**Background**

Tank farms, docks and flooded yards need water on a fire where crews cannot stand. We want a wheeled amphibious fire-fighting robot: radio-driven, with its own water monitor, trailing a hose. The buyer is an integrator who fits it to one customer's site, changing nozzle, couplings, wheels and deck equipment.

**Goals**

- Carry 270 kg on land, and 120 kg afloat including the jet's downward thrust.
- 15 km/h on land, 3 km/h afloat.
- Climb a 30° bank, also laden for short spells.
- Keep four wheels down with one standing 300 mm higher; 150 mm ground clearance.
- Work 3 hours a charge, spraying with short moves.
- Deliver 1,500 L/min at 8 bar from a level jet on flat ground, and 1,000 L/min afloat.
- Aim 80° to either side and straight up; reach 20° below level within 30° of dead ahead, and down to 30° above level elsewhere.
- Hold its aim without power.

**Constraints**

- 60 a year; build cost under USD 40,000.
- Trailer: 1.8 m long without hose, 1.6 m wide, 1.45 m high at any nozzle angle; 400 kg empty.
- Waterway for 14 bar; 3,000 N of jet reaction when raised 45° or more.
- IP65; 48 V supply.
- Interfaces: two Storz 65 hoses on G2 1/2 threads; 2.5 inch NH nozzle thread; DN100 monitor flange, eight 18 mm holes on 180 mm; wheels on five M12 at 114.3 mm.
- A stop button on the machine, or loss of radio, halts wheels and jet.
- The maker is a sheet-metal and machining shop. Its gear hobber feeds only along the gear's axis, and there is no budget for die-casting tools.

The designer's answer:

**What the jet and the bank ask**

At 8 bar water leaves at 40 m/s, so 1,500 L/min needs 6.3 cm² of opening. I take a 3.9 mm ring gap, about 7.7 cm². It passes 31 L/s and pushes back with 2 × 0.8 MPa × 770 mm² = 1,232 N.

With an estimated mass of 345 kg, axles 457 mm from the middle and the jet 904 mm up, a level jet tips the robot at 345 × 9.81 × 457 / 904 = 1,711 N. I allow 80%, about 1,350 N. At 14 bar the same gap would push with 2,156 N, so the main valve must throttle by measured pressure, elevation and slope.

Climbing 30° takes 345 × 9.81 × 0.5 × 0.305 = 516 N m at the wheels, or 920 N m with payload. A skid turn at a friction of 0.7 takes about 287 N m a side.

**The main choices**

| Question | Taken | Rejected, and why |
|---|---|---|
| Uneven ground | Two rocking wheel pods, linked by a differential bar | Four sprung wheels need about 75 mm of travel each to absorb 300 mm, with chains that follow |
| Drive | One motor a pod, chained to both wheels | Four half-size motors cost more, and give one gripping wheel 365 N m where a laden side needs 460 |
| Tilt joint | Folded down to 904 mm | On top of the neck, at 1,064 mm, the nozzle reaches 1,472 mm upright, and the level jet is limited to 1,163 N |
| Energy | Four 12 V, 38 Ah lead-acid blocks | Lithium is lighter but dearer, and the mass limit does not call for it |
| Push afloat | Paddle tyres | A propeller adds a drive and a shaft seal |

**Pods that rock, wheels that float**

One wheel raised 300 mm on a 914 mm wheelbase puts 19° between the pods. Each rocks ±15°. The bar shares the angle through two links, and rubber wedges end its swing.

With the laden robot on two diagonal wheels a link pulls 3,017 × 457 / 335 = 4.1 kN, 21 mm from its bolt's seat. Alone, an M12 thread would bend to about 790 MPa there, where grade 70 stainless yields at 450. So a spacer with a 30 mm foot takes these 86 N m. Tightened to 60 N m, the bolt pulls with about 25 kN and presses the foot down with 25,000 / 590 = 42 MPa. The link relieves one edge by 86,000 / 2,580 = 33 MPa, so the foot stays shut and the spacer keeps the bolt straight. A 22 mm foot would press the 5052 sheet with 186 MPa, close to its yield. The spacer's narrow end bears up to 512 MPa, so it is made of hardened 420 stainless. The rod end's ball, drawn in 304, yields near 210: a hardened one must be specified.

The hollow pivot stubs are 60 mm outside and 40 inside. A laden skid turn puts at most 965 N m of yaw and 584 N m of weight moment on one: 1,128 N m / 17,000 mm³ = 66 MPa. Two acetal bushes carry it.

The 610 mm tyres set the ground clearance. The drive plates reach down to 186 mm; a 500 mm tyre would leave 131. The tyres also float. With the deck 70 mm above water I count 213 L in the tub, 40 in the pods, 22 in the chain cases and about 200 in the tyres. That is 475 L for 465 kg.

**From motor to wheel inside 262 mm**

A 19:1 reducer and 15:30 chains give 38:1. The motor's 8.6 N m becomes 300 N m a side, and its peak of 21 becomes 730, at 92% efficiency. The 23 N m brake holds 874 N m a side.

Reducer, pancake motor, brake and encoder add up to 259 mm of the pod's 262. A motor 100 mm longer would widen the robot from 1,418 to 1,618 mm.

If one wheel takes all the peak torque, its 10B chain pulls 730 / 0.076 = 9.6 kN, against 22.2 kN minimum breaking load. The axle housing reaches into the rim, to keep the wheel's overhang short. Its pilot is 3 mm eccentric, so turning it tightens the chain with only the wheel off.

**Turning water through two joints**

The jet's line crosses both the pan and the tilt axis, so recoil does not turn either. The drives face seal friction and the nozzle's weight, roughly 8 kg × 9.81 × 0.25 m = 20 N m. A 1.6 N m gearmotor through a 60:1 worm at 42% gives 40 N m. At rest the 4.9° lead angle should lock the worm without a brake.

Both joints share one design: two angular contact bearings on a 90 mm spigot, which also take 8.9 kN of water thrust at 14 bar. The wheel has plain helical teeth with no throat, because the hobber feeds only along the axis.

At 3,000 N and 45° the jet's line passes up to 249 mm from the loop's pipe. That is 747 N m, or at most 20 MPa of bending in its 92 × 78 mm section. The neck's weld, 3 mm deep, takes 689 N m of twist at 19 MPa; its fatigue strength is still to be worked out. Each inlet has a Storz 65 coupling, as a bare thread would take no hose, and a hand valve, so a second hose can join under pressure.

**Power, stop and leads**

The pack holds 48 × 38 = 1,824 Wh at the 20-hour rate; over 3 hours lead-acid gives about three quarters, or 456 W. A fuse, isolator and contactor feed both motor controllers. The stop button opens the contactor and a relay: the drives lose supply, the brakes close and the water valve shuts itself. Loss of radio does the same.

Five leads pass through a sealing insert in each pivot stub, which keeps pod and tub separate rooms. Pan is limited to ±90°, so a slack lead serves the turret without slip rings. Charging gives off hydrogen, and 10 cm² is asked for air coming in and 10 more for air going out. Two vents in the front hatch would offer only 14 in all, so the rear hatch has two more, which makes 14 each way. That is bore area: the membranes' real flow must be checked, and larger vents fitted if it falls short.

Motors, reducers, brakes, chains, bearings, wheels, valve actuator, radio and switchgear are bought.

**Pieces for sixty a year**

| Pieces | Material | Process and what it asks |
|---|---|---|
| Tub, pod hulls, covers | Aluminium 5052 | Laser and brake; flat blanks, few bends |
| Beams, rails, hitch, monitor plate | Aluminium 6061 | Sawn or laser-cut |
| Pivot stubs, riser, nozzle, override knobs | Aluminium 6061 | Turned; hard-anodised where they rub or seal |
| Manifold, neck, loop, outlet, swivel housings, chain cases, control box | Aluminium A356 | Sand cast; draft, and cores that can be supported |
| Axles; sprockets | 42CrMo4; C45 | Turned and milled; sprocket teeth hardened |
| Worms; worm wheels | 420 stainless; phosphor bronze | Threaded on the lathe; hobbed |
| Valve discs; stems | 304; 420 stainless | Turned, PTFE-coated |
| Liners, bumper | EPDM | Moulded |

Neck and loop are cast apart and welded, so that each has one flat parting.

**Building it and reaching it later**

1. Weld the tub and pod hulls, then bore the pivot seats in line.
2. Bolt stubs and axle units to the drive plates. Enter each drive through the pod's side opening, then fit chains and cases.
3. Slide the pods into the tub, clip them and connect the bar.
4. Fit batteries, tray and hatches.
5. Build the monitor on its plate, bolt it on and test it at 21 bar.

Side covers, roof lids and two hatches give access later. Oil plugs over the chains also admit a slack probe.

**Verdicts**

| Target | Verdict |
|---|---|
| 270 kg on land | Not shown: fatigue at the stub's 1 mm fillet and in the chains must be worked out, and the link's balls changed |
| 120 kg afloat | To be tested; 70 mm of freeboard by sums if level, with the trim yet to be found |
| 15 km/h | 15.1 by ratio, but under 15 with 3 mm less loaded radius; the gearing must follow that |
| 3 km/h afloat | To be tested |
| 30° bank | Open: the slope alone takes 516 of 600 N m rated, 920 of 1,460 peak laden; rolling drag and hose pull must be added, grip tested |
| 300 mm under one wheel | Met: 19° of 30° |
| 150 mm clearance | Met: 186 |
| 3 hours | To be budgeted against 456 W, then tested; full-speed driving empties the pack in under an hour |
| 1,500 L/min, level jet | Met by sums: about 1,850 |
| 1,000 L/min afloat | Missed below 40° of elevation, where the valve stays shut |
| Aim | Met: ±90°, up to 90°; −25° within 35° of ahead, +25° beyond |
| Aim held without power | At rest by the worm's friction, 0.11 taken against 0.08 needed; to be tested under vibration, with gearmotor brakes if it creeps |
| Size | Met: about 1,650 long with the bar swung and the pods rocked, 1,418 wide, 1,318 high with the nozzle just short of upright |
| 400 kg | Met on the 345 kg estimate; to be weighed |
| 14 bar, 3,000 N | To be tested |
| IP65 | To be tested |
| 48 V, interfaces | Met: supply, both Storz couplings, threads, flange and wheels |
| Stop | Met by circuit; to be tested |
| USD 40,000 | Not costed; served by lead-acid blocks, two motors and sand castings; parts and shop hours for sixty a year have yet to be added up |

Weak spots that stay open:

- The controller, not the stop posts, keeps the nozzle off the pods and the front cover. Override knobs bypass it, so mechanical stops must be added.
- Each roof lid has three fasteners, and its foam is squeezed little at two corners, which need a fastener each.
- Boring the welded tub needs a line-boring bar and a fixture, not yet priced.

**A low stern**

Afloat the jet is held to 600 N, about 1,290 L/min. Below roughly 35° of elevation even that would trim the rear hatch and its gas vents under, so the controller opens the valve only from 40° up.

The level 1,000 L/min is therefore missed. It pushes with 16.7 × 21.6 = 361 N; foam floats at bow and stern must bear that, sized by a trim sum, and will cost some length. The model does not have them yet, and they must be in before its release.

design.py (build123d, millimetres) builds the pieces and their assembly, and ends with product, the parts list, where each made piece names the folder of its shop programs. Its other words: bodies: what moves as one, the first standing still; joins: how the copies of a body hold; joints: a tree, each at 0 in the pose drawn; stops: copies that meet at the end of a range; loops: pins that close a linkage; couples: gears, screws, belts and cables; rolls: how it runs on the floor; springs: their two ends; cables: drawn only; order: each copy with the way it comes from, and how far; show: about six seconds of the product at work; along: threaded on before the wire is fixed; carries: the load of its use; yearly: how many are made in a year; spec: the ratings, loads, sizes and flows of such a product; drives: what moves each axis; tools: tool points with their payload; unit: two parts of one bought reducer or screw. Part 1 of 5:

FILE: design.py
"""Amphibious fire-fighting robot: a centre tub, two rocking drive pods on paddle tyres, and an electric water monitor."""

from collections import defaultdict
from contextlib import contextmanager
from math import acos, asin, atan2, cos, degrees, dist, hypot, pi, radians, sin, sqrt, tan

from build123d import *


# ---------------------------------------------------------------- sizes
# Forward is +y. Pod sizes are the right pod's; the left one is the same pod turned about z. Side outlines are (y, z).
PITCH = {3: 0.5, 4: 0.7, 5: 0.8, 6: 1, 8: 1.25, 10: 1.5, 12: 1.75, 16: 2}
CLEAR = {3: 3.4, 4: 4.5, 5: 5.5, 6: 6.6, 8: 9, 10: 11, 12: 13.5, 16: 18}
SKIN, SHEET = 2, 3
GASKET, FOAM, FOAM_BAND = 1.5, 2.2, 10  # covers are screwed down on the heads of their rivet nuts, which leaves the foam squeezed by a third
RIVET_HOLE, NUT_HOLE, NUT_HEAD, STANDOFF_HOLE, WASHER_T = 4.2, 9, 13, 4.2, 1.6

# Pod hull and fender
WALL_X, PLATE_T, SIDE_X = 425, 8, 698
PLATE_X = WALL_X + SHEET
HULL_X = PLATE_X + PLATE_T
POD_MID, POD_WIDE = (PLATE_X + SIDE_X) / 2, SIDE_X - PLATE_X
POD_END, TOP_END, POD_TOP, NOSE_Z, LIP_Z, KEEL_Z, RIM_FOOT_Z = 725, 520, 830, 735, 572, 254, 606
FENDER = [(TOP_END, POD_TOP), (POD_END, NOSE_Z), (POD_END, LIP_Z)]
SLOPE, SLOPE_LONG = degrees(atan2(POD_TOP - NOSE_Z, POD_END - TOP_END)), dist(*FENDER[:2])
ARCH_EDGE = [(495, 654), (280, 580), (140, 385, 20), (140, 244, 10)]
ARCH = [(0, KEEL_Z), (128, KEEL_Z), (128, 380), (200, 540), (380, 676), (560, 676), (POD_END - SKIN, 574), (POD_END - SKIN, RIM_FOOT_Z)]
DRIVE_PLATE = [(580, 690, 20), (690, RIM_FOOT_Z, 8), (POD_END - SKIN, RIM_FOOT_Z), (POD_END - SKIN, 560, 10), (580, 420, 40), (580, 240, 40), (520, 186, 40), (400, 186, 40), (150, 244, 40)]
PLATE_WINDOW = [(250, 512, 10), (398, 620, 20), (570, 620, 20), (650, 572, 15), (548, 462, 20), (490, 444, 20)]
DOUBLER, DOUBLER_RELIEF = [(100, 405, 10), (125, 378), (125, 267), (115, 257)], 10
SIDE_COVER = [(306, 802, 8), (306, 617, 15), (255, 590, 15), (124, 395, 20), (124, 252, 8)]
SIDE_OPENING = [(280, 776, 20), (280, 640, 20), (222, 590, 20), (166, 526, 20), (98, 400, 20), (98, 284, 20)]
COVER_SCREWS = [(59, 790), (176, 790), (294, 790), (294, 710), (294, 628), (232, 577), (145, 447), (112, 375), (112, 268), (38, 268)]
COVER_SCREWS += [(178, 519), (112, 322)]  # amid the long edges that go under water; the first stands in from its row, so that its nut clears the arch
FLANGE, RIVET_IN, RIVET_PITCH = 26, 15, 136
ARCH_STRIP, ARCH_RIVETS, ARCH_RIVET_IN = (18, 180, 150), ((150, 64, 19), (68, 136)), 10  # from the peak of the arch, toward the middle and toward the end
SLOPE_RIVETS, FACE_RIVETS_Z, LIP_RIVETS_X, LIP_RIVET_Z = (45, 165), (700, 635), (-111, 0, 111), 593
PLATE_RIVETS = [(110, 600), (452, 637), (476, 637)]
LID, LID_Y, LID_OPENING = (220, 400), 220, (146, 350)
LID_STIFFENER = (132, 320, 15)
LID_BOLTS, LID_KNOB = [(90, -132), (90, 132)], (-90, 0)
BLANK, BLANK_Y, BLANK_WINDOW = (220, 74), 469, (172, 40)
BLANK_RIVETS = [(x, y) for x in (-100, 100) for y in (-25, 25)]
STOP_AT, RADIO_AT, RADIO_SCREWS = (-64, 0), (28, 0), [(-2, 0), (58, 0)]
PATCH, PATCH_WINDOW = (160, 170), (116, 126)
PATCH_RIVETS = [(x, y) for x in (-70, 70) for y in (-75, 0, 75)]
SOCKET_AT, SOCKET_D = (494, 783), 24
CONTROLLER_AT, CONTROLLER_SCREWS = (-278, 736), (-90, -30, 30, 90)
JUNCTION_AT, JUNCTION_SCREWS = (390, 736), (-27, 27)
POD_DRAIN_X, POD_PROBE_AT = (HULL_X + SIDE_X) / 2, (670, 90)

# Wheel drive: 19:1 reducer and 15:30 chains give 38:1, so 5000 rpm is 15 km/h
AXLE_Y, AXLE_Z, DRIVE_Z, TYRE_R, WHEEL_X = 457, 305, 472, 305, 575
REDUCTION, SMALL_TEETH, BIG_TEETH = 19, 15, 30
CHAIN_PITCH, ROLLER_D, TOOTH_W, SEAT_R, LINK_H, LINKS = 15.875, 10.16, 9, 5.2, 14.6, 84  # ISO 606 10B-1
SPROCKET_X, SPROCKET_W, AXLE_HEX, SPLINE = 384, 32, 30, (28, 34, 7)  # the reducer's shaft has six splines to ISO 14
AXLE_BEARING, AXLE_SEAL, AXLE_HOUSING_LONG, BEARING_SPAN = (35, 72, 17), (45, 72, 8), 123, 95  # 6207
HOUSING_THROW, HOUSING_FLANGE = 3, (140, 20)  # turning an axle housing in its pilot takes up 12 of chain wear
HOUSING_PILOT, HOUSING_PCD, REDUCER_PILOT, REDUCER_PCD, MOTOR_PCD, BRAKE_PCD = 90, 118, 80, 100, 145, 112
REDUCER_LONG, MOTOR_LONG, BRAKE_LONG, BRAKE_LEVER = 100, 110, 38, (300, 65)
HUB_X, HUB_LONG, WHEEL_PCD, WHEEL_PILOT = PLATE_X + BEARING_SPAN + AXLE_BEARING[2], 44, 114.3, 70  # wheel face 5 x 114.3
PADDLES, PADDLE_W, PADDLE_SWEEP = 24, 20, 42
CASE_X, CASE_WALL, CASE_FLANGE, CASE_RIM, CASE_GASKET, CASE_R, CASE_DRAFT = 368, 6, 8, 21, 1, (58, 94, 50), 2
CASE_GASKET_FREE, HUB_CAP, HUB_END, SPROCKET_HOLES = 1.2, (52, 7), 60, (9, 104, 22)
CASE_SEAT, CASE_SEAT_DEEP = 13, 1  # each screw of the chain case bears on a spot face
OIL_PAD, OIL_PLUG, OIL_PLUG_Z = (34, 14), (16, 1.5, 10), -27
HOUSING_RING, PIVOT_RING, FACE_GROOVE = 99, 104, (3, 1.5)  # middle diameters of the face O-rings; width and depth of their grooves

# Pod pivot and differential
PIVOT_Z, PIVOT_D, PIVOT_BORE, PIVOT_PCD, STUB_X, STUB_FLANGE = 320, 60, 40, 88, 209, 24
PIVOT_HOUSING_X, PIVOT_HOUSING_D, BUSH_D, BUSH_LONG, BUSH_FLANGE, WEB_X = 223, 86, 72, 35, 5, 240
BAR_Y, BAR_Z, BAR_T, BAR_HALF, BAR_REAR, STRIP_T = -728, 533, 25, 420, 17, 4
BAR_OUTLINE = [(BAR_HALF, -BAR_REAR, 8), (BAR_HALF, BAR_REAR, 12), (70, 50, 200)]
STRIP_SCREWS = (-345, -175, -48, 48, 175, 345)
PIVOT_WAYS = {"plus": (-7, 7, 11), "minus": (7, 7, 11), "bus": (-7, -8, 6), "charge": (7, -8, 8), "pod": (0, -15, 6)}  # y, z and diameter of the leads in a stub
LINK_X, LINK_POD_Z, BALL_W, ROD_END_LONG, ROD_END_IN = 404, 655, 16, 54, 18
LINK_SPACER, LINK_WASHER_T = WALL_X - LINK_X - BALL_W / 2, 2.5
LINK_BAR_Z = BAR_Z + BAR_T + LINK_SPACER + BALL_W / 2
LINK_LONG, LINK_RISE = hypot(BAR_Y, LINK_POD_Z - LINK_BAR_Z), degrees(atan2(LINK_POD_Z - LINK_BAR_Z, -BAR_Y))
ROCK, BAR_SWING, BUFFER = 15, 12.5, [(330, 11.5), (180, 30)]  # x and thickness at the ends of a buffer
SHELF_Z, SHELF_Y, HITCH_T, HITCH_SCREWS, LANYARD_X = 515, -748, 15, [(-55, 8), (55, 8)], 58
PIN_COLLAR, TRANSOM_HIGH, TRANSOM_T, TRANSOM_Z = (40, 8), 144, 6, 511
WELD_SLOT, WELD_SLOTS_X = (50, 16), (-240, -120, 0, 120, 240)  # in the transom, behind the shelf

# Tub
TUB_X, TUB_SIDE, TUB_END, TUB_TOP, DECK_T, DECK = 354, 3, 620, 587, 4, (750, 1272)
TUB = [(450, KEEL_Z), (TUB_END, 430), (TUB_END, TUB_TOP)]
FLOOR_Z, DECK_Z = KEEL_Z + SHEET, TUB_TOP + DECK_T
BULKHEAD_Y, BULKHEAD_HIGH = 65, 128
HATCH_X, HATCHES, HATCH_MARGIN, COVER_END, SKIRT = 320, {"rear": (165, 585, 3), "front": (335, 585, 2)}, 17, 700, 28
SKIRT_STRIP, SKIRT_RIVETS = (600, 14), [(x, 0) for x in (-285, -95, 95, 285)]
BEAM, BEAM_HOLES, TRAY_BEAMS_Y, TRAY_Z = (40, 25), (-270, -180, 180, 270), (360, 560), 445
TRAY, TRAY_T, TRAY_BEAM_T, DRAIN_BOSS = (600, 240), 5, 15, (36, 12)
TRAY_UNITS = {"Fuse": ((-210, -55), (96, 34, 34)), "Branch fuse": ((-70, -55), (60, 24, 26)), "Charge fuse": ((55, -65), (60, 24, 26)), "Isolator": ((-205, 25), (70, 70, 56)), "Contactor": ((-70, 25), (90, 60, 66)), "Converter": ((55, 25), (80, 110, 42))}
POWER_BOARD, TRAY_BOARD, POWER_HOLES = (130, 100), (200, 10), [(x, y) for x in (-60, 0, 60) for y in (-45, 45)]
POWER_PLUGS = {"supply": (-45, 36), "turret": (-15, 36), "valve": (16, 36), "coil": (46, 36), "bus 1": (-53, -35), "bus 2": (-40, -35), "left pod": (-13, -35), "right pod": (13, -35), "sensors": (46, -35)}
BOARD_PLUGS = {"supply": (-27, -28), "keys": (24, -30), "tilt": (-25, 26), "sleeve": (0, 26), "pan": (24, 26)}
BOARD, BOARD_T, BOARD_HOLES = (90, 84), 1.6, [(x, y) for x in (-40, 0, 40) for y in (-37, 37)]
BATTERY, STRAPS_Y, STRAP_SCREW_X, RAIL_LONG = (197, 165, 170), (-190, -284), 228, 200  # 12 V 38 Ah
PAD, PAD_T, PAD_GAP = (120, 40), 8, 5.5
BATTERY_Y = [-BULKHEAD_Y - TUB_SIDE - PAD_GAP - BATTERY[1] * k for k in (0.5, 1.5)]
BATTERY_END = BULKHEAD_Y + TUB_SIDE + 2 * (BATTERY[1] + PAD_GAP)
VENTS, DRAIN_AT, PROBE_AT = [(-170, 480), (-90, 480)], (290, -360), (290, -250)
GAS_VENTS, GAS_VENT_D, WATER_SWITCH_AT = [(-120, 385), (120, 385)], 40, (290, 410)
DECK_SOCKETS, SOCKET_HIGH, PLUG_LONG, PLUG_NOSE = {"turret": (-215, 110), "valve": (-215, 40), "pressure": (140, 0)}, 31, 36, 10

# Monitor base; x and y are measured from the pan axis
MONITOR_Y, MOUNT, MOUNT_T, RAIL_Y = 85, (740, 420), 10, 190
MOUNT_Z = DECK_Z + BEAM[1]
BASE_Z, BASE_D, BASE_T, BASE_PCD, FOOT_PCD = MOUNT_Z + MOUNT_T, 220, 26, 180, 110  # flange DN100
FOOT_Z, INLET_Z, MAIN_VALVE_Z, MANIFOLD_TOP = BASE_Z + BASE_T, 735, 778, 803
VALVE_AT, SPLAY, STEM_LEAN, MOUTH, BONNET_Z, ACTUATOR_X = (72, -193), 15, 20, 55, 76, 86
PORT_Y, PORT_X, PORT_D, PORT_PCD = -135, 148, 50, 72
BORE, SEAT_D, SEAT_LONG, STEM_D, SQUARE, DISC_T, DISC_WING, LEAD_IN = 70, 82, 34, 16, 9, 16, 5, 1
VALVE_KNOB, KNOB_HUB, KNOB_TIP_R, KNOB_EDGE = (110, 56, 30), (52, 11), 18, 5
STOP_PIN, KNOB_LIFT, KNOB_SPRING = (5, 16), 4.2, (8, 0.7, 10)  # the spring's outside, wire and fitted length
ADAPTER_PCD, ADAPTER_END, INLET_THREAD = 101, 120, (75.2, 2.309)  # G2 1/2
BONNET_T, BONNET_SCREWS, STOP_PIN_R, ACTUATOR_SCREWS, RISER_PCD = 8, [(-18, 0), (18, 0)], 19, [(-38, 0), (38, 0)], 140
HOSE_D, HOSE_START = 84, 196
PRESSURE_AT, PRESSURE_LONG, RISER_R = (60, 826), 32, 62  # angle and height on the riser

# Swivel, shared by pan and tilt; z runs from its open end to the waterway
SWIVEL_LONG, SWIVEL_R, BEAD_R, SWIVEL_BEARING, BEARING_Z, GEAR_ROOM, SWIVEL_PCD = 86, 74, 77, (90, 115, 13), (2, 25), 128, 140  # 71818 AC
WORM_X, WORM_Z, WORM_BOSS, WORM_HALF, WORM_BEARING, WORM_PCD = 72, 52, 56, 64, (15, 32, 9), 46  # 6002
MODULE, WHEEL_TEETH, LEAD_ANGLE, WHEEL_FACE, BACKLASH, WORM_THREAD = 2, 60, 4.9, 16, 0.2, 36
WHEEL_D = MODULE * WHEEL_TEETH / cos(radians(LEAD_ANGLE))
WORM_D, LEAD = 2 * WORM_X - WHEEL_D, pi * WHEEL_D / WHEEL_TEETH
WHEEL_Z, WHEEL_LONG, SPIGOT_END, WHEEL_KEY, SWIVEL_FLANGE = 38, 24, 84, (6, 6, 3.5), 15
WHEEL_SHIM, WORM_SHIM = 1, 0.5  # each is picked at assembly, in steps of 0.05: the first to preload the swivel's bearings, the second to leave the worm 0.05 of play
CLIP_Z = WHEEL_Z + WHEEL_LONG + WHEEL_SHIM
STOP_POST, STOP_POST_R, STOP_MIDDLE, STOP_SPREAD, STOP_Z = (14, 25), 69.5, 122.5, 101.6, -12
KNOB_D, KNOB_AT, KNOB_LONG, EXTENSION = 72, 76, 26, 205

PAN, ELEVATION, PAN_Z = -36, 44, 862
PIPE_R, PIPE_WALL, NECK_BEND, TOP_LEG_Z, PAD_Z = 46, 7, 58, 1064, 1118
TILT_U, TILT_V, TILT_Z, WORM_DIP, LOOP_BEND = 52, 165, 904, 10, 57
WELD_SPIGOT, WELD_BEVEL = (84, 4), 3
NECK_Z = PAN_Z + SWIVEL_LONG
LOOP_SPAN, LOOP_FALL = hypot(TILT_V, TOP_LEG_Z - TILT_Z), degrees(atan2(TOP_LEG_Z - TILT_Z, TILT_V))
BRACKET_T, TAB_WIDE, GUIDE_RISE = 5, 30, 57
PAD_SCREWS, POST_U, POST_T, HANDLE_Z, HANDLE_D, HANDLE_LONG, TAB_BACK = [(32, 0), (48, 0)], 10, 8, 1171, 20, 224, 248
BOX_U, BOX_WIDE, BOX_V, BOX_PLATE_T = -141, 122, (20, 155), 5
BOX_Z = NECK_Z + SWIVEL_FLANGE + BOX_PLATE_T
BOX_SIDE = [(BOX_V[0], 0), (BOX_V[0], 93), (98, 147), (125, 147), (BOX_V[1], 117), (BOX_V[1], 0)]
BOX_SCREWS = [(BOX_U + u, v) for u in (-51, 51) for v in (30, 145)]
BOX_WALL, BOX_DRAFT, KEYPAD = 4, 1, (104, 80, 1.5)
BOX_BOARD, SUMP_U, SUMP_HIGH, SUMP_SCREWS = (BOX_U, 76), -153, 59, [(-153, 42), (-153, 92)]
SUMP_GLANDS = [(16, (-171, 64)), (12, (-133, 64)), (12, (-171, 120)), (12, (-133, 120))]

# Nozzle; z runs along the jet from the tilt axis
OUTLET_R, OUTLET_BORE, OUTLET_END, NH_THREAD = 42, 65, 150, (77.9, 3.387)  # 2.5 inch NH
BARREL_D, BARREL_END, SPIDER_Z, SPIDER_LONG, SPIDER_D, NH_GASKET = 90, 360, 154, 25, 69, (81, 4.8)
BAFFLE_Z, BAFFLE_LONG, FLOW_RING = 331, 33, 7.5
COLLAR_Z, COLLAR_T, COLLAR_D, RAM_OFFSET, RAM_SCREWS, STROKE = 214, 20, 105, 72, [(-12, 0), (12, 0)], 36
SLEEVE_Z, EAR_T, EAR_PCD, BUMPER_Z, BUMPER_LONG, BUMPER_BORE, BUMPER_D, BUMPER_RIBS, FOG_TEETH = 280, 6, 101, 338, 64, 124, 155, 14, 42


# ---------------------------------------------------------------- sketches and holes
def polar(r, angle, centre=(0, 0)):
    return centre[0] + r * cos(radians(angle)), centre[1] + r * sin(radians(angle))


def ring(count, d, start=0, centre=(0, 0)):
    return [polar(d / 2, start + 360 * k / count, centre) for k in range(count)]


def both(points):
    """The right half of an outline or a pattern, and its mirror image."""
    return [*points, *[(-p[0], *p[1:]) for p in points[::-1] if p[0]]]


def outline(corners, plane=Plane.XY):
    """A closed sketch through corners (x, y) or (x, y, radius)."""
    runs = []
    for k, corner in enumerate(corners):
        p = Vector(*corner[:2])
        a, b = ((Vector(*corners[j % len(corners)][:2]) - p).normalized() for j in (k - 1, k + 1))
        r, opening = (corner[2] if len(corner) > 2 else 0), acos(max(-1, min(1, a.dot(b)))) / 2
        runs.append([p + a * (r / tan(opening)), p + (a + b).normalized() * (r / sin(opening) - r), p + b * (r / tan(opening))] if r else [p])
    with BuildSketch(plane) as sketch:
        with BuildLine():
            for run, following in zip(runs, runs[1:] + runs[:1]):
                if len(run) > 1:
                    ThreePointArc(*run)
                if (run[-1] - following[0]).length > 1e-6:
                    Line(run[-1], following[0])
        make_face()
    return sketch.sketch


def half(profile, plane=Plane.XZ):
    """The half section (radius, z) of a round piece."""
    return outline(profile, plane)


def oblong(size, r, at=(0, 0), plane=Plane.XY):
    return outline([(at[0] + i * size[0] / 2, at[1] + j * size[1] / 2, r) for i, j in ((1, 1), (-1, 1), (-1, -1), (1, -1))], plane)


def discs(points, d, plane=Plane.XY):
    with BuildSketch(plane) as sketch:
        with Locations(*points):
            Circle(d / 2)
    return sketch.sketch


def hexagon(flats, plane=Plane.XY):
    return outline(ring(6, flats / cos(pi / 6)), plane)


def bent(points, t, plane=Plane.XY):
    """The section of a sheet bent at one thickness' radius: points on one face, the metal to their left."""
    ways = [(Vector(*b) - Vector(*a)).normalized() for a, b in zip(points, points[1:])]
    face, back = [], []
    for k, p in enumerate(points):
        a, b = ways[max(k - 1, 0)], ways[min(k, len(ways) - 1)]
        shift, turn = (a + b) * (t / (1 + a.dot(b))), a.cross(b).Z
        radii = (0, 0) if abs(turn) < 1e-9 else (2 * t, t) if turn > 0 else (t, 2 * t)
        face.append((*p, radii[0]))
        back.append((p[0] - shift.Y, p[1] + shift.X, radii[1]))
    return outline(face + back[::-1], plane)


def level(z):
    return Plane.XY.offset(z)


def under(z):
    """The plane at z that looks down; its y is the piece's -y."""
    return Plane((0, 0, z), x_dir=(1, 0, 0), z_dir=(0, 0, -1))


def facing(origin, way, x_dir=(0, 0, 1)):
    return Plane(origin, x_dir=x_dir, z_dir=way)


def around(count, r):
    """Planes that look outward from the z axis, with z as their y."""
    return [Plane((*polar(r, a), 0), x_dir=(*polar(1, a + 90), 0), z_dir=(*polar(1, a), 0)) for a in (360 * k / count for k in range(count))]


def cut(sketch, depth):
    """Cuts a sketch into the part from the face that it lies on."""
    extrude(sketch, -depth, mode=Mode.SUBTRACT)


def drill(points, d, depth, plane):
    cut(discs(points, d, plane), depth)


def tap(points, m, depth, plane):
    """Blind threads, with the tap drill running two pitches on."""
    drill(points, m, depth, plane)
    drill(points, round(m - PITCH[m], 1), depth + 2 * PITCH[m], plane)


def countersink(points, m, depth, plane):
    """For ISO 10642 heads."""
    drill(points, CLEAR[m], depth, plane)
    with Locations(plane):
        with Locations(*points):
            Cone(0, 1.12 * m, 1.12 * m, align=(Align.CENTER, Align.CENTER, Align.MAX), mode=Mode.SUBTRACT)


def plate(shape, t, windows=(), holes=()):
    """A flat piece: its outline, windows, and holes as (points, diameter)."""
    with BuildPart() as part:
        extrude(shape, t)
        for window in [*windows, *[discs(points, d) for points, d in holes]]:
            extrude(window, t, mode=Mode.SUBTRACT)
    return part.part


def turned(profile):
    with BuildPart() as part:
        revolve(half(profile), Axis.Z)
    return part.part


def sleeve(bore, outside, long, edge=0):
    a, b = bore / 2, outside / 2
    return turned([(a, edge), (a + edge, 0), (b - edge, 0), (b, edge), (b, long - edge), (b - edge, long), (a + edge, long), (a, long - edge)] if edge else [(a, 0), (b, 0), (b, long), (a, long)])


def groove(r, z, wide, deep):
    """Four corners of a groove in a profile that runs toward +z."""
    return [(r, z), (r - deep, z), (r - deep, z + wide), (r, z + wide)]


def roof(frame, r, high):
    """A round pad on a casting, whose face falls away to both sides of the parting; the frame's y is the pull."""
    with BuildPart() as part:
        extrude(outline([(-r - 1, 0), (r + 1, 0), (r + 1, high), (0, high + 0.02 * (r + 1)), (-r - 1, high)], Plane(frame.origin, x_dir=frame.y_dir, z_dir=frame.x_dir)), r + 1, both=True)
        extrude(discs([(0, 0)], 2 * r, frame), high + r, mode=Mode.INTERSECT)
    return part.part


def face_groove(d, plane, at=(0, 0)):
    """For a 2 mm O-ring of that middle diameter."""
    cut(discs([at], d + FACE_GROOVE[0], plane) - discs([at], d - FACE_GROOVE[0], plane), FACE_GROOVE[1])


def foam_ring(opening, r, at=(0, 0), band=FOAM_BAND):
    """A self-adhesive gasket round an opening."""
    return plate(oblong([side + 2 * band for side in opening], r + band, at), FOAM, [oblong(opening, r, at)])


def keyseat(d, key, z, long):
    """A closed keyseat on the +x side of a shaft."""
    cut(oblong((long, key[0]), key[0] / 2, plane=facing((d / 2, 0, z), (1, 0, 0))), key[2])


def keyway(d, key, z0, z1):
    """A broached keyway on the +x side of a bore."""
    reach = d / 2 - key[2] + key[1] + 0.3
    cut(oblong((reach, key[0]), 0, (reach / 2, 0), level(z1)), z1 - z0)


# ---------------------------------------------------------------- pod hull and fender
def on_slope(along, inside):
    return polar(inside, -SLOPE - 90, polar(along, -SLOPE, FENDER[0]))


TOP_RIVETS_Y = [RIVET_PITCH * (k - 3.5) for k in range(8)]
WALL_RIVETS = [(y, POD_TOP - RIVET_IN) for y in TOP_RIVETS_Y] + both([on_slope(s, RIVET_IN) for s in SLOPE_RIVETS] + [(POD_END - RIVET_IN, z) for z in FACE_RIVETS_Z])
ARCH_PEAK, ARCH_LEGS = ARCH_EDGE[0], [degrees(atan2(z - ARCH_EDGE[0][1], y - ARCH_EDGE[0][0])) for y, z in (ARCH_EDGE[1], FENDER[2])]


def on_arch(leg, along, inside):
    """A place by the edge of a wheel arch; leg 0 falls toward the middle, 1 toward the end."""
    return polar(inside, ARCH_LEGS[leg] + (90 if leg else -90), polar(along, ARCH_LEGS[leg], ARCH_PEAK))


STRIP_RIVETS = [on_arch(leg, along, ARCH_RIVET_IN) for leg in (0, 1) for along in ARCH_RIVETS[leg]]
AXLES, DRIVE_AT, PIVOT_AT = [(AXLE_Y, AXLE_Z), (-AXLE_Y, AXLE_Z)], (0, DRIVE_Z), (0, PIVOT_Z)
CHAIN_SPAN, CHAIN_FALL = dist(DRIVE_AT, AXLES[0]), degrees(atan2(DRIVE_Z - AXLE_Z, AXLE_Y))
CASE_UPPER, CASE_LOWER = (way * (90 + degrees(asin((CASE_R[1] - CASE_R[0]) / CHAIN_SPAN))) - CHAIN_FALL for way in (1, -1))


def pitch_radius(teeth):
    return CHAIN_PITCH / 2 / sin(pi / teeth)


def between(a, b, share):
    return a[0] + (b[0] - a[0]) * share, a[1] + (b[1] - a[1]) * share


def case_run(angle, grow):
    """A straight side of the chain case, from the drive to the axle."""
    return polar(CASE_R[0] + grow, angle, DRIVE_AT), polar(CASE_R[1] + grow, angle, AXLES[0])


CASE_SCREWS = both([*[between(*case_run(CASE_UPPER, 14.5), k / 9) for k in (1, 3.5, 6, 8.5)], *[polar(CASE_R[1] + 14.5, a, AXLES[0]) for a in (28, -24, -76)], *[between(*case_run(CASE_LOWER, 14.5), k / 9) for k in (8.7, 6.5, 4.3, 2.1)]])
HOUSING_TURNS = (-CHAIN_FALL, 180 + CHAIN_FALL)  # as drawn the chains are new, and the axles nearest the drive
HOUSINGS = [polar(HOUSING_THROW, turn, axle) for turn, axle in zip(HOUSING_TURNS, AXLES)]


def make_drive_plate():
    """The pod's backbone: it carries the reducer, both axles, the pivot and the link."""
    with BuildPart() as part:
        extrude(outline(both(DRIVE_PLATE)), PLATE_T)
        top = level(PLATE_T)
        for way in (1, -1):
            cut(outline([(way * y, z, r) for y, z, r in PLATE_WINDOW][::-way], top), PLATE_T)
        drill(HOUSINGS, HOUSING_PILOT + 0.1, PLATE_T, top)
        drill([DRIVE_AT], REDUCER_PILOT + 0.1, PLATE_T, top)
        drill([PIVOT_AT], PIVOT_D + 0.1, PLATE_T, top)
        drill([p for turn, at in zip(HOUSING_TURNS, HOUSINGS) for p in ring(6, HOUSING_PCD, turn, at)], 8, PLATE_T, top)
        drill(ring(6, PIVOT_PCD, 0, PIVOT_AT), CLEAR[10], PLATE_T, top)
        drill([(0, LINK_POD_Z)], 12.2, PLATE_T, top)
        drill(both(PLATE_RIVETS), 5.2, PLATE_T, top)
        drill(CASE_SCREWS, 6, PLATE_T, top)
        countersink([(y, -z) for y, z in ring(4, REDUCER_PCD, 45, DRIVE_AT)], 8, PLATE_T, under(0))
    return part.part


def make_doubler():
    """It carries the pivot's moment out to the keel and the arches; two holes clear the tap and the tips of the chain case's screws."""
    covered = sorted(CASE_SCREWS, key=lambda at: dist(at, PIVOT_AT))[:2]
    return plate(outline(both(DOUBLER)), PLATE_T, holes=[([PIVOT_AT], PIVOT_BORE + 12), (ring(6, PIVOT_PCD, 0, PIVOT_AT), CLEAR[10]), (covered, DOUBLER_RELIEF)])


def make_arch():
    """Half of the pod's floor, from the keel over one wheel to the end lip."""
    with BuildPart() as part:
        extrude(bent(ARCH, SHEET), SIDE_X - HULL_X)
        with BuildSketch(Plane.YZ.offset(POD_END - SKIN)):  # slots, so that one arch serves either end
            with Locations([(LIP_RIVET_Z, (SIDE_X - HULL_X) / 2 + x) for x in LIP_RIVETS_X]):
                SlotCenterToCenter(PLATE_T, RIVET_HOLE, rotation=90)
        extrude(amount=-SHEET, mode=Mode.SUBTRACT)
        drill([(0, POD_DRAIN_X - HULL_X)], 18, SHEET, Plane.XZ.offset(-KEEL_Z))  # half of the drain hole
    return part.part


def make_outer_wall():
    return plate(outline(both(FENDER + ARCH_EDGE)), SHEET, [outline(both(SIDE_OPENING))], [(WALL_RIVETS + both(STRIP_RIVETS), RIVET_HOLE), (both(COVER_SCREWS), NUT_HOLE), ([SOCKET_AT], SOCKET_D + 0.4)])


def make_arch_strip():
    """Behind the wall, it stiffens the edge of a wheel arch."""
    wide, *legs = ARCH_STRIP
    peak = polar(wide / sin(radians(ARCH_LEGS[1] - ARCH_LEGS[0]) / 2), sum(ARCH_LEGS) / 2 + 180, ARCH_PEAK)
    corners = [ARCH_PEAK, on_arch(1, legs[1], 0), (*on_arch(1, legs[1], wide), 5), (*peak, 20), (*on_arch(0, legs[0], wide), 5), on_arch(0, legs[0], 0)]
    return plate(outline(corners), SKIN, holes=[(STRIP_RIVETS, RIVET_HOLE)])


def make_inner_wall():
    screws = [(CONTROLLER_AT[0] + y, CONTROLLER_AT[1]) for y in CONTROLLER_SCREWS] + [(JUNCTION_AT[0] + y, JUNCTION_AT[1]) for y in JUNCTION_SCREWS]
    return plate(outline(both(FENDER)), SHEET, holes=[(WALL_RIVETS, RIVET_HOLE), (both(PLATE_RIVETS), 5.2), (screws, CLEAR[5]), ([(0, LINK_POD_Z)], 12.4)])


def make_side_cover():
    return plate(outline(both(SIDE_COVER)), SHEET, holes=[(both(COVER_SCREWS), CLEAR[6])])


def make_side_gasket():
    """One unbroken ring of soft closed-cell EPDM sponge, ASTM D1056 2A1"""
    return plate(outline(both(SIDE_COVER)), FOAM, [outline(both(SIDE_OPENING))], [(both(COVER_SCREWS), NUT_HEAD + 0.6)])


SLOPE_FACE = Plane((0, *on_slope(SLOPE_LONG / 2, 0)), x_dir=(1, 0, 0), z_dir=(0, sin(radians(SLOPE)), cos(radians(SLOPE))))


def make_top_panel():
    """Roof, slopes and end faces are folded from one sheet, from wall to wall."""
    with BuildPart() as part:
        extrude(bent(both(FENDER[::-1]), SKIN, Plane.YZ), POD_WIDE / 2, both=True)
        top = level(POD_TOP)
        for way in (1, -1):
            slope = Plane(Rot(0, 0, 90 - 90 * way) * SLOPE_FACE.location)
            cut(oblong(LID_OPENING, 15, (0, way * LID_Y), top), SKIN)
            cut(oblong(BLANK_WINDOW, 8, (0, way * BLANK_Y), top), SKIN)
            cut(oblong(PATCH_WINDOW, 10, plane=slope), SKIN)
            drill([(x, y + way * LID_Y) for x, y in [*LID_BOLTS, LID_KNOB]], NUT_HOLE, SKIN, top)
            drill([(x, y + way * BLANK_Y) for x, y in BLANK_RIVETS], RIVET_HOLE, SKIN, top)
            drill(PATCH_RIVETS, RIVET_HOLE, SKIN, slope)
            drill([(LIP_RIVET_Z, x) for x in LIP_RIVETS_X], RIVET_HOLE, SKIN, facing((0, way * POD_END, 0), (0, way, 0)))
    return part.part


def make_roof_rim():
    """Welded all along under an edge of the top panel; a wall lies on it in sealant, and is riveted to it."""
    edge = lambda deep, r: both([(POD_END - deep, RIM_FOOT_Z), (POD_END - deep, NOSE_Z - deep * tan(radians(90 - SLOPE) / 2), r), (TOP_END - deep * tan(radians(SLOPE) / 2), POD_TOP - deep, r)])
    return plate(outline(edge(SKIN, SKIN) + edge(FLANGE, 10)[::-1]), SKIN, holes=[(WALL_RIVETS, RIVET_HOLE)])


def make_slope_plate():
    return plate(oblong(PATCH, 5), SKIN, holes=[(PATCH_RIVETS, RIVET_HOLE)])


def make_blank_plate():
    return plate(oblong(BLANK, 5), SKIN, holes=[(BLANK_RIVETS, RIVET_HOLE)])


def make_switch_plate():
    """With the 22 mm opening of IEC 60947-5-1 for the stop button."""
    return plate(oblong(BLANK, 5), SKIN, holes=[(BLANK_RIVETS, RIVET_HOLE), ([STOP_AT], 22.4), ([RADIO_AT], 14), (RADIO_SCREWS, CLEAR[4])])


def make_lid():
    return plate(oblong(LID, 8), SKIN, holes=[([*LID_BOLTS, LID_KNOB], CLEAR[6])])


def make_lid_gasket():
    return foam_ring(LID_OPENING, 15)


def make_lid_stiffener():
    """A channel under the lid, so that three fasteners press the gasket all round."""
    x, long, high = LID_STIFFENER[0] / 2, *LID_STIFFENER[1:]
    with BuildPart() as part:
        extrude(bent([(x, -high), (x, 0), (-x, 0), (-x, -high)], 1.5, Plane.XZ), long / 2, both=True)
    return part.part


# ---------------------------------------------------------------- wheel drive
def case_outline(grow, plane=Plane.XY):
    """The chain case's boomerang, that far outside its room."""
    hollow = (0, DRIVE_Z + (CASE_R[0] + CASE_R[2]) / sin(radians(CASE_LOWER)))
    upper, lower, throat = case_run(CASE_UPPER, grow), case_run(CASE_LOWER, grow), polar(grow - CASE_R[2], CASE_LOWER, hollow)
    with BuildSketch(plane) as sketch:
        with BuildLine():
            for way in (1, -1):
                a, b, c, d, e = ((way * y, z) for y, z in (*upper, polar(CASE_R[1] + grow, -CHAIN_FALL, AXLES[0]), lower[1], throat))
                Line(a, b)
                ThreePointArc(b, c, d)
                Line(d, e)
            ThreePointArc(upper[0], (0, DRIVE_Z + CASE_R[0] + grow), a)
            ThreePointArc(throat, (0, hollow[1] + CASE_R[2] - grow), e)
        make_face()
    return sketch.sketch


CASE_DEEP = PLATE_X - CASE_GASKET - CASE_X
OIL_PLACES = [(between(*case_run(CASE_UPPER, 0), 4.75 / 9), CASE_UPPER), (polar(CASE_R[1], -95, AXLES[0]), -95)]
OIL_PORTS = [facing((way * at[0], at[1], 0), (way * cos(radians(a)), sin(radians(a)), 0)) for way in (1, -1) for at, a in OIL_PLACES]
OIL_FACES = [frame.offset(OIL_PAD[1] + OIL_PLUG_Z * tan(radians(CASE_DRAFT))).location * Pos(OIL_PLUG_Z, 0) for frame in OIL_PORTS]


def case_body():
    with BuildPart() as part:
        extrude(case_outline(CASE_WALL), -CASE_DEEP, taper=CASE_DRAFT)
        fillet(part.edges().group_by(Axis.Z)[0], 4 + CASE_WALL)
        extrude(case_outline(CASE_RIM), -CASE_FLANGE, taper=CASE_DRAFT)
        fillet(part.faces().filter_by(Plane.XY).sort_by(Axis.Z)[1].inner_wires()[0].edges(), 2.5)
        for frame in OIL_PORTS:
            extrude(oblong((2 * OIL_PAD[1], OIL_PAD[0]), 5, plane=Plane(frame.origin, x_dir=frame.z_dir)), OIL_PLUG_Z - OIL_PAD[0] / 2, taper=CASE_DRAFT)
    return part.part


def case_room():
    with BuildPart() as part:
        extrude(case_outline(0), CASE_WALL - CASE_DEEP, taper=CASE_DRAFT)
        fillet(part.edges().group_by(Axis.Z)[0], 4)
    return part.part


def make_chain_case():
    """A tray with its open side at z = 0 and its floor below. Over each chain a plug takes oil and a probe for its slack, and under each axle one drains it."""
    with BuildPart() as part:
        add(case_body())
        add(case_room(), mode=Mode.SUBTRACT)
        drill(CASE_SCREWS, CLEAR[6], CASE_FLANGE, Plane.XY)
        drill(CASE_SCREWS, CASE_SEAT, CASE_FLANGE, level(CASE_SEAT_DEEP - CASE_FLANGE))
        for face in OIL_FACES:
            drill([(0, 0)], OIL_PLUG[0], OIL_PAD[1] + 4, Plane(face).offset(1))
    return part.part


def make_oil_plug():
    """DIN 906, M16 x 1.5."""
    return socket_screw(OIL_PLUG[0], OIL_PLUG[2], [(OIL_PLUG[0] / 2, 0)], 0)


def make_case_gasket():
    return plate(case_outline(CASE_RIM + 1), CASE_GASKET_FREE, [case_outline(0)], [(CASE_SCREWS, CLEAR[6])])


def tip_radius(teeth):
    return round(pitch_radius(teeth) + 4, 1)


def sprocket_teeth(teeth, plane=Plane.XY):
    """Each flank is an arc about the next roller's seat; one seat lies on +x."""
    r, tip, flank, step = pitch_radius(teeth), tip_radius(teeth), CHAIN_PITCH - SEAT_R, 360 / teeth
    reach = degrees(acos((r * r + tip * tip - flank * flank) / (2 * r * tip)))
    with BuildSketch(plane) as sketch:
        with BuildLine():
            for k in range(teeth):
                last, seat, following = (polar(r, (k + j) * step) for j in (-1, 0, 1))
                start, end = between(seat, last, SEAT_R / CHAIN_PITCH), between(seat, following, SEAT_R / CHAIN_PITCH)
                ThreePointArc(start, polar(r - SEAT_R, k * step), end)
                RadiusArc(end, polar(tip, (k + 1) * step - reach), -flank)
                RadiusArc(polar(tip, (k + 1) * step - reach), polar(tip, k * step + reach), -tip)
                RadiusArc(polar(tip, k * step + reach), between(following, seat, SEAT_R / CHAIN_PITCH), -flank)
        make_face()
    return sketch.sketch


def splines(play=0):
    """The corners of six straight splines."""
    reach, w = SPLINE[1] / 2, (SPLINE[2] + play) / 2
    return [p for a in range(0, 360, 60) for p in (polar(-w, a + 90, polar(reach, a)), polar(w, a + 90, polar(reach, a)), polar(2 * w, a + 30))]


def sprocket_blank(teeth, rows, bore):
    a, hub, tip, w = bore / 2, 28, tip_radius(teeth), SPROCKET_W
    far = [(hub, w - TOOTH_W), (tip, w - TOOTH_W), (tip, w)] if rows == 2 else [(hub, w - 1), (hub - 1, w)]
    return turned([(a, 0.5), (a + 0.5, 0), (tip, 0), (tip, TOOTH_W), (hub, TOOTH_W), *far, (a + 0.5, w), (a, w - 0.5)])


def make_drive_sprocket():
    with BuildPart() as part:
        add(sprocket_blank(SMALL_TEETH, 2, SPLINE[0]))
        extrude(sprocket_teeth(SMALL_TEETH), SPROCKET_W, mode=Mode.INTERSECT)
        cut(outline(splines(), level(SPROCKET_W)), SPROCKET_W)
    return part.part


HEX_PILOT = AXLE_HEX - 0.4


def make_axle_sprocket():
    with BuildPart() as part:
        add(sprocket_blank(BIG_TEETH, 1, HEX_PILOT))
        extrude(sprocket_teeth(BIG_TEETH), SPROCKET_W, mode=Mode.INTERSECT)
        cut(hexagon(AXLE_HEX, level(SPROCKET_W)), SPROCKET_W)
        drill(ring(*SPROCKET_HOLES[:2]), SPROCKET_HOLES[2], TOOTH_W, level(TOOTH_W))
    return part.part


def chain_pins():
    """The pins of the front chain: seated on both sprockets, and evenly spread along the two strands."""
    small = [polar(pitch_radius(SMALL_TEETH), 90 + 360 / SMALL_TEETH * k, DRIVE_AT) for k in range(6, -2, -1)]
    big = [polar(pitch_radius(BIG_TEETH), 90 + 360 / BIG_TEETH * k, AXLES[0]) for k in range(-1, -18, -1)]
    pins = []
    for arc, following in ((small, big), (big, small)):
        span = dist(arc[-1], following[0])
        count, first = (LINKS - len(small) - len(big) + (arc is big)) // 2, CHAIN_PITCH / span
        pins += arc + [between(arc[-1], following[0], first + (1 - 2 * first) * k / (count - 1)) for k in range(count)]
    return pins


def make_chain():
    """Rollers between two rows of waisted plates, drawn as one"""
    pins, inner, outer = chain_pins(), 4.85, 8.5
    edges = {1: [], -1: []}
    for last, pin, following in zip(pins[-1:] + pins[:-1], pins, pins[1:] + pins[:1]):
        for at, a, reach in ((pin, last, LINK_H / 2), (between(pin, following, 0.5), pin, LINK_H / 2 - 2)):
            for way in edges:
                edges[way].append(polar(way * reach, degrees(atan2(following[1] - a[1], following[0] - a[0])) + 90, at))
    plates = plate(outline(edges[1]), outer - inner, [outline(edges[-1])])
    with BuildPart() as part:
        with Locations((0, 0, inner), (0, 0, -outer)):
            add(plates)
        extrude(discs(pins, ROLLER_D), inner, both=True)
    return part.part


AXLE_LONG = HUB_X + HUB_LONG - SPROCKET_X
AXLE_SEAT_END = HUB_X - SPROCKET_X - 1
AXLE_HEXES, AXLE_FLATS = [(1, SPROCKET_W + 1), (AXLE_SEAT_END, AXLE_LONG - 1)], AXLE_HEX - 0.14


def axle_blank():
    a, b, c = 17, AXLE_BEARING[0] / 2 + 0.005, 21
    first = PLATE_X - SPROCKET_X + AXLE_BEARING[2]
    second, end = first + BEARING_SPAN - AXLE_BEARING[2], AXLE_LONG - 1
    with BuildPart() as part:
        revolve(half([(0, 1), (a - 3, 1), (a, 3), (a, SPROCKET_W + 1), (b, SPROCKET_W + 2), (b, first), (c, first), (c, second), (b, second), (b, AXLE_SEAT_END - 1), (a, AXLE_SEAT_END), (a, end - 2), (a - 3, end), (0, end)]), Axis.Z)
        tap([(0, 0)], 10, 23, level(end))
        tap([(0, 0)], 10, 23, under(1))
    return part.part


def make_axle():
    """Hexagons carry the torque. Both ends stop 1 short of their hubs, so that the end screws clamp the stack."""
    with BuildPart() as part:
        add(axle_blank())
        for z0, z1 in AXLE_HEXES:
            cut(discs([(0, 0)], 40, level(z1)) - hexagon(AXLE_FLATS, level(z1)), z1 - z0)
    return part.part


def make_axle_spacer():
    return sleeve(AXLE_BEARING[0] + 0.2, 44, PLATE_X - SPROCKET_X - SPROCKET_W, 0.5)


def make_end_washer():
    return turned([(5.5, 0), (20.5, 0), (21, 0.5), (21, 6), (20, 7), (11.2, 7), (5.5, 1.3)])


def axle_housing_blank():
    r, w, end, (rim, back) = AXLE_BEARING[1] / 2 - 0.01, AXLE_BEARING[2], AXLE_HOUSING_LONG, (HOUSING_FLANGE[0] / 2, PLATE_T + HOUSING_FLANGE[1])
    pilot = HOUSING_PILOT / 2 + HOUSING_THROW + 0.5
    return turned([(r + 0.8, 0), (pilot, 0), (pilot, PLATE_T), (rim, PLATE_T), (rim, back - 1), (rim - 1, back), (42, back, 3), (42, end - 1), (41, end), (r + 0.8, end), (r, end - 0.8), (r, BEARING_SPAN), (32, BEARING_SPAN), (32, w), (r, w), (r, 0.8)])

def make_axle_housing():
    """Its pilot is eccentric, and its six screws, which go in from the wheel's side, find a hole every 30 degrees: a chain is tightened with only the wheel off."""
    middle = (HOUSING_THROW, 0)
    with BuildPart() as part:
        add(axle_housing_blank())
        cut(discs([(0, 0)], 110, level(PLATE_T)) - discs([middle], HOUSING_PILOT, level(PLATE_T)), PLATE_T)
        chamfer(part.faces().sort_by(Axis.Z)[0].outer_wire().edges(), 1)
        drill(ring(12, HOUSING_PCD, 0, middle), CLEAR[8], HOUSING_FLANGE[1], under(PLATE_T))
        face_groove(HOUSING_RING, under(PLATE_T), middle)
    return part.part


def wheel_hub_blank():
    a, face, pilot, cap = HEX_PILOT / 2, WHEEL_X - HUB_X, WHEEL_PILOT / 2 - 0.1, HUB_CAP[0] / 2
    return turned([(a, 0.5), (a + 0.5, 0), (21.5, 0), (AXLE_SEAL[0] / 2, 2), (AXLE_SEAL[0] / 2, 16), (30, 16), (30, face - 16, 2), (69, face - 16), (70, face - 15), (70, face - 1), (69, face), (pilot, face), (pilot, HUB_END - 1), (pilot - 1, HUB_END), (cap + 0.8, HUB_END), (cap, HUB_END - 1.5), (cap, HUB_LONG), (a + 0.5, HUB_LONG), (a, HUB_LONG - 0.5)])


def make_wheel_hub():
    with BuildPart() as part:
        add(wheel_hub_blank())
        drill(ring(5, WHEEL_PCD), 12, 16, level(WHEEL_X - HUB_X))
        cut(hexagon(AXLE_HEX, level(HUB_LONG)), HUB_LONG)
    return part.part


def make_hub_cap():
    """It keeps the water from the hexagon."""
    r, high = HUB_CAP[0] / 2 + 0.15, HUB_CAP[1]
    return turned([(r - 2, 0), (r, 0), (r, high), (0, high), (0, high - 2), (r - 2, high - 2)])


def make_rim():
    outer = [(116, 102.5), (116, 100), (101.5, 100), (101.5, 78), (90, 64)]
    inner = [(87.5, 65), (99, 79), (99, 102.5)]
    with BuildPart() as part:
        revolve(half([*outer, *[(r, -z) for r, z in outer[::-1]], *[(r, -z) for r, z in inner[::-1]], (87.5, 0), (WHEEL_PILOT / 2, 0), (WHEEL_PILOT / 2, 4), (87.5, 4), *inner]), Axis.Z)
        drill(ring(5, WHEEL_PCD), CLEAR[12], 4, level(4))
    return part.part


def make_tyre():
    """A hollow carcass with swept paddles that run over the shoulders."""
    whole = lambda side, crown: half([*side, (crown, 0, 500), *[(p[0], -p[1], *p[2:]) for p in side[::-1]]])
    blade = [(PADDLE_SWEEP * (z / 140) ** 2 + way * PADDLE_W / 2, way * z) for way in (1, -1) for z in (-140, -95, -45, 45, 95, 140)]
    with BuildPart() as part:
        extrude([outline(blade, plane).face() for plane in around(PADDLES, 196)], 120)
        revolve(whole([(150, 100), (210, 135, 90), (TYRE_R - 10, 122, 68)], TYRE_R + 3), Axis.Z, mode=Mode.INTERSECT)
        revolve(whole([(101.5, 100), (118, 100), (190, 126, 100), (TYRE_R - 31, 111, 62)], TYRE_R - 17), Axis.Z)
        revolve(whole([(95, 88), (120, 91), (191, 119, 93), (TYRE_R - 38, 105, 55)], TYRE_R - 25), Axis.Z, mode=Mode.SUBTRACT)
    return part.part


def make_reducer_case():
    with BuildPart() as part:
        revolve(half([(20.2, -PLATE_T), (REDUCER_PILOT / 2 - 1, -PLATE_T), (REDUCER_PILOT / 2, 1 - PLATE_T), (REDUCER_PILOT / 2, 0), (57.5, 0), (57.5, REDUCER_LONG - 14), (85, REDUCER_LONG - 14), (85, REDUCER_LONG), (40, REDUCER_LONG), (40, REDUCER_LONG - 4), (20.2, REDUCER_LONG - 4), (20.2, 80), (46, 80), (46, 22), (20.2, 22)]), Axis.Z)
        drill(ring(4, REDUCER_PCD, 45), 8, 16, under(0))
        drill(ring(4, MOTOR_PCD, 45), CLEAR[8], 14, level(REDUCER_LONG))
    return part.part


def make_reducer_output():
    end, tip = SPROCKET_X - HULL_X, SPLINE[1] / 2 - 0.1
    with BuildPart() as part:
        revolve(half([(0, end + 1), (tip - 1, end + 1), (tip, end + 2), (tip, end + SPROCKET_W), (20, end + SPROCKET_W), (20, 22.2), (45, 22.2), (45, 54), (0, 54)]), Axis.Z)
        shoulder = level(end + SPROCKET_W)
        cut(discs([(0, 0)], 40, shoulder) - discs([(0, 0)], SPLINE[0] - 0.1, shoulder) - outline(splines(-0.1), shoulder), SPROCKET_W)
        drill([(0, 0)], 10, 24, under(end + 1))
    return part.part


def make_reducer_input():
    with BuildPart() as part:
        revolve(half([(0, 54.5), (30, 54.5), (30, 79.8), (20, 79.8), (20, 95), (11, 95), (11, 62), (0, 62)]), Axis.Z)
        cut(oblong((13.5, 6), 0, (6.75, 0), level(95)), 33)
    return part.part


def make_motor_stator():
    end = MOTOR_LONG
    with BuildPart() as part:
        fins = [p for z in range(22, 90, 14) for p in groove(100, z, 7, 5)]
        revolve(half([(11.2, -3), (39.95, -3), (39.95, 0), (100, 0, 4), *fins, (100, end, 4), (11.2, end), (11.2, 85), (76, 85), (76, 25), (11.2, 25)]), Axis.Z)
        extrude(oblong((80, 24), 4, (0, 100), level(end - 50)), 44)
        drill(ring(4, MOTOR_PCD, 45), 8, 18, under(0))
        drill(ring(3, BRAKE_PCD, 90), 6, 15, level(end))
    return part.part


def make_motor_rotor():
    end = MOTOR_LONG
    with BuildPart() as part:
        revolve(half([(0, -38), (11, -38), (11, 25.2), (75, 25.2), (75, 84.8), (11, 84.8), (11, end), (7.5, end), (7.5, end + BRAKE_LONG + 6), (0, end + BRAKE_LONG + 6)]), Axis.Z)
        for z, reach in ((-36, 13.4), (end + 2, 9.4)):
            extrude(oblong((reach, 6), 0, (reach / 2, 0), level(z)), 28 if z < 0 else 12)
    return part.part


def make_brake():
    """For towing, its release lever is reached under a lid, and latches over centre."""
    long, lean = BRAKE_LEVER
    with BuildPart() as part:
        spin([(0, 60), (5, 60), (5, long - 60), (11, long - 56), (11, long, 8), (0, long)], facing((0, 0, BRAKE_LONG / 2), (*polar(1, lean), 0)))
        revolve(half([(12, 0), (63.5, 0), (63.5, BRAKE_LONG - 2), (61.5, BRAKE_LONG), (12, BRAKE_LONG), (12, 14.2), (46, 14.2), (46, 3.8), (12, 3.8)]), Axis.Z)
        drill(ring(3, BRAKE_PCD, 90), CLEAR[6], BRAKE_LONG, level(BRAKE_LONG))
        drill(ring(2, 42), 4, 10, level(BRAKE_LONG))
    return part.part


def make_brake_disc():
    with BuildPart() as part:
        revolve(half([(7.5, 4), (45, 4), (45, 14), (7.5, 14)]), Axis.Z)
        cut(oblong((9.5, 6), 0, (4.75, 0), level(14)), 10)
    return part.part


def make_encoder():
    with BuildPart() as part:
        revolve(half([(8.5, 0), (27, 0), (27, 5), (16, 5), (16, 11), (0, 11), (0, 7), (8.5, 7)]), Axis.Z)
        drill(ring(2, 42), CLEAR[4], 5, level(5))
    return part.part


CONTROLLER_POSTS, CONTROLLER_HIGH = (-24, 4, 32, 60, 88), 56


def make_controller():
    with BuildPart() as part:
        extrude(oblong((204, 88), 6, (0, 4)), 14)
        extrude(oblong((200, 82), 8, (0, 4), level(14)), CONTROLLER_HIGH - 26)
        extrude(discs([(y, 0) for y in CONTROLLER_POSTS], 18, level(CONTROLLER_HIGH - 12)), 12)
        extrude(oblong((44, 30), 4, (-70, 0), level(CONTROLLER_HIGH - 12)), 12)
        drill([(y, 0) for y in CONTROLLER_SCREWS], 5, 11, under(0))
    return part.part


def make_junction_box():
    with BuildPart() as part:
        extrude(oblong((84, 64), 6), 40)
        drill([(y, 0) for y in JUNCTION_SCREWS], 5, 11, under(0))
    return part.part


def make_radio():
    with BuildPart() as part:
        extrude(oblong((90, 50), 5), 22)
        fillet(part.edges().group_by(Axis.Z)[-1], 2)
        drill([(x - RADIO_AT[0], y) for x, y in RADIO_SCREWS], 4, 13, under(0))
    return part.part


def make_stop_button():
    return turned([(0, -42), (10, -42), (10, -14), (11, -14), (11, 0), (14, 0), (14, 12), (0, 12)])


def make_stop_cap():
    return turned([(0, 12), (12, 12), (12, 18), (18, 21), (18, 30, 3), (0, 31)])


def make_charge_socket():
    return turned([(0, -30), (10, -30), (10, -14), (SOCKET_D / 2, -14), (SOCKET_D / 2, 0), (20, 0), (20, 4, 2), (13, 5), (13, 8, 1), (0, 8)])


def make_lid_knob():
    with BuildPart() as part:
        revolve(half([(0, -16), (3, -16), (3, 0), (12, 0), (12, 14, 2), (0, 14)]), Axis.Z)
        drill(ring(8, 28), 6, 11, level(14))
    return part.part


# ---------------------------------------------------------------- pivots and differential
STUB_LONG, PIVOT_HOUSING_LONG = HULL_X - STUB_X, PLATE_X - STUB_FLANGE - BUSH_FLANGE - PIVOT_HOUSING_X
STUB_CLIP, PIVOT_SEATS = PIVOT_HOUSING_X - BUSH_FLANGE - STUB_X - 2.3, (BUSH_LONG + 1, BUSH_LONG + 9)


def stub_blank():
    r, a, face = PIVOT_D / 2, PIVOT_BORE / 2, PLATE_X - STUB_X
    return turned([(a, 2), (a + 2, 0), (r - 1.5, 0), (r, 4), *groove(r, STUB_CLIP, 2.15, 1.5), (r, face - STUB_FLANGE, 1), (55, face - STUB_FLANGE), (56, face - STUB_FLANGE + 1), (56, face), (r, face), (r, STUB_LONG - 1), (r - 1, STUB_LONG), (a + 2, STUB_LONG), (a, STUB_LONG - 2)])


def make_pivot_stub():
    with BuildPart() as part:
        add(stub_blank())
        tap(ring(6, PIVOT_PCD), 10, 16.5, level(PLATE_X - STUB_X))
        face_groove(PIVOT_RING, level(PLATE_X - STUB_X))
    return part.part


def make_cable_seal():
    """It parts the pod's room from the tub's."""
    return plate(discs([(0, 0)], PIVOT_BORE + 3), 20, holes=[([(y, z)], d) for y, z, d in PIVOT_WAYS.values()])


def pivot_housing(a):
    """With seats of the radius a."""
    r, mouth, end = PIVOT_HOUSING_D / 2, BUSH_D / 2 + 1, PIVOT_HOUSING_LONG
    return turned([(a, mouth - a), (mouth, 0), (r - 1, 0), (r, 1), (r, end - 1), (r - 1, end), (mouth, end), (a, end + a - mouth), (a, end - PIVOT_SEATS[1]), (33, end - PIVOT_SEATS[1]), (33, PIVOT_SEATS[0]), (a, PIVOT_SEATS[0])])


def make_pivot_housing():
    """The seats of both housings are bored in line, once the tub is welded."""
    return pivot_housing(BUSH_D / 2)


def make_pivot_bush():
    a, r = PIVOT_D / 2 + 0.15, BUSH_D / 2 + 0.04
    return turned([(a, 1 - BUSH_LONG), (a + 1, -BUSH_LONG), (r - 1, -BUSH_LONG), (r, 2 - BUSH_LONG), (r, 0), (42, 0), (42, BUSH_FLANGE), (a + 1.5, BUSH_FLANGE), (a, BUSH_FLANGE - 1.5)])


def make_differential_bar():
    with BuildPart() as part:
        extrude(outline(both(BAR_OUTLINE)), BAR_T)
        drill([(0, 0)], 26, BAR_T, level(BAR_T))
        drill(both([(LINK_X, 0)]), 12, BAR_T, level(BAR_T))
        tap([(x, BAR_T / 2) for x in STRIP_SCREWS], 6, 10, Plane.XZ.offset(BAR_REAR))
    return part.part


def make_rubbing_strip():
    return plate(oblong((2 * BAR_HALF - 20, BAR_T - 2), 4), STRIP_T, holes=[([(x, 0) for x in STRIP_SCREWS], CLEAR[6])])


BAR_LIFT = BAR_Z - SHELF_Z - PLATE_T


def make_bar_bush():
    foot = PIN_COLLAR[1]
    return turned([(10, foot + 1), (11, foot), (18, foot), (18, BAR_LIFT), (13.025, BAR_LIFT), (13.025, BAR_LIFT + BAR_T - 1), (12.5, BAR_LIFT + BAR_T), (10.5, BAR_LIFT + BAR_T), (10, BAR_LIFT + BAR_T - 0.5)])


PIN_TOP = BAR_LIFT + BAR_T + 0.3


def make_bar_pin():
    """A nut draws its collar down on the shelf; an end washer keeps the bar on."""
    r, high = PIN_COLLAR[0] / 2, PIN_COLLAR[1]
    with BuildPart() as part:
        revolve(half([(0, -46), (6.5, -46), (8, -44.5), (8, -16), (6.5, -16), (6.5, -11), (8, -11), (8, 0), (r, 0), (r, high), (9.96, high, 0.8), (9.96, PIN_TOP - 0.5), (9.46, PIN_TOP), (0, PIN_TOP)]), Axis.Z)
        for way in (1, -1):
            cut(oblong((10, 40), 0, (way * 23, 0), level(high)), high)
        tap([(0, 0)], 10, 21, level(PIN_TOP))
    return part.part


HITCH = [(75, 30, 8), (75, -18, 10), (26, -30, 10), (18, -56, 14)]
HITCH_EDGE = Vector(*HITCH[1][:2]) - Vector(*HITCH[2][:2])
LANYARD_AT = between(HITCH[2], HITCH[1], (LANYARD_X - HITCH[2][0]) / HITCH_EDGE.X)
LANYARD_FACES = [facing((way * LANYARD_AT[0], LANYARD_AT[1], HITCH_T / 2), (way * HITCH_EDGE.Y, -HITCH_EDGE.X, 0)) for way in (1, -1)]


def make_hitch():
    """Two screws in its rear edge take the lanyards of a shackle and its pin."""
    with BuildPart() as part:
        add(plate(outline(both(HITCH)), HITCH_T, holes=[([(0, 0)], 16.5), ([(0, -35)], 20), (HITCH_SCREWS, 8)]))
        for face in LANYARD_FACES:
            tap([(0, 0)], 6, 12, face)
    return part.part


LINK_ROD = round(LINK_LONG - 2 * (ROD_END_LONG - ROD_END_IN))


def make_link_rod():
    """Tapped M12 at both ends for the rod ends."""
    with BuildPart() as part:
        Cylinder(9, LINK_ROD)
        tap([(0, 0)], 12, 26, level(LINK_ROD / 2))
        tap([(0, 0)], 12, 26, under(-LINK_ROD / 2))
    return part.part
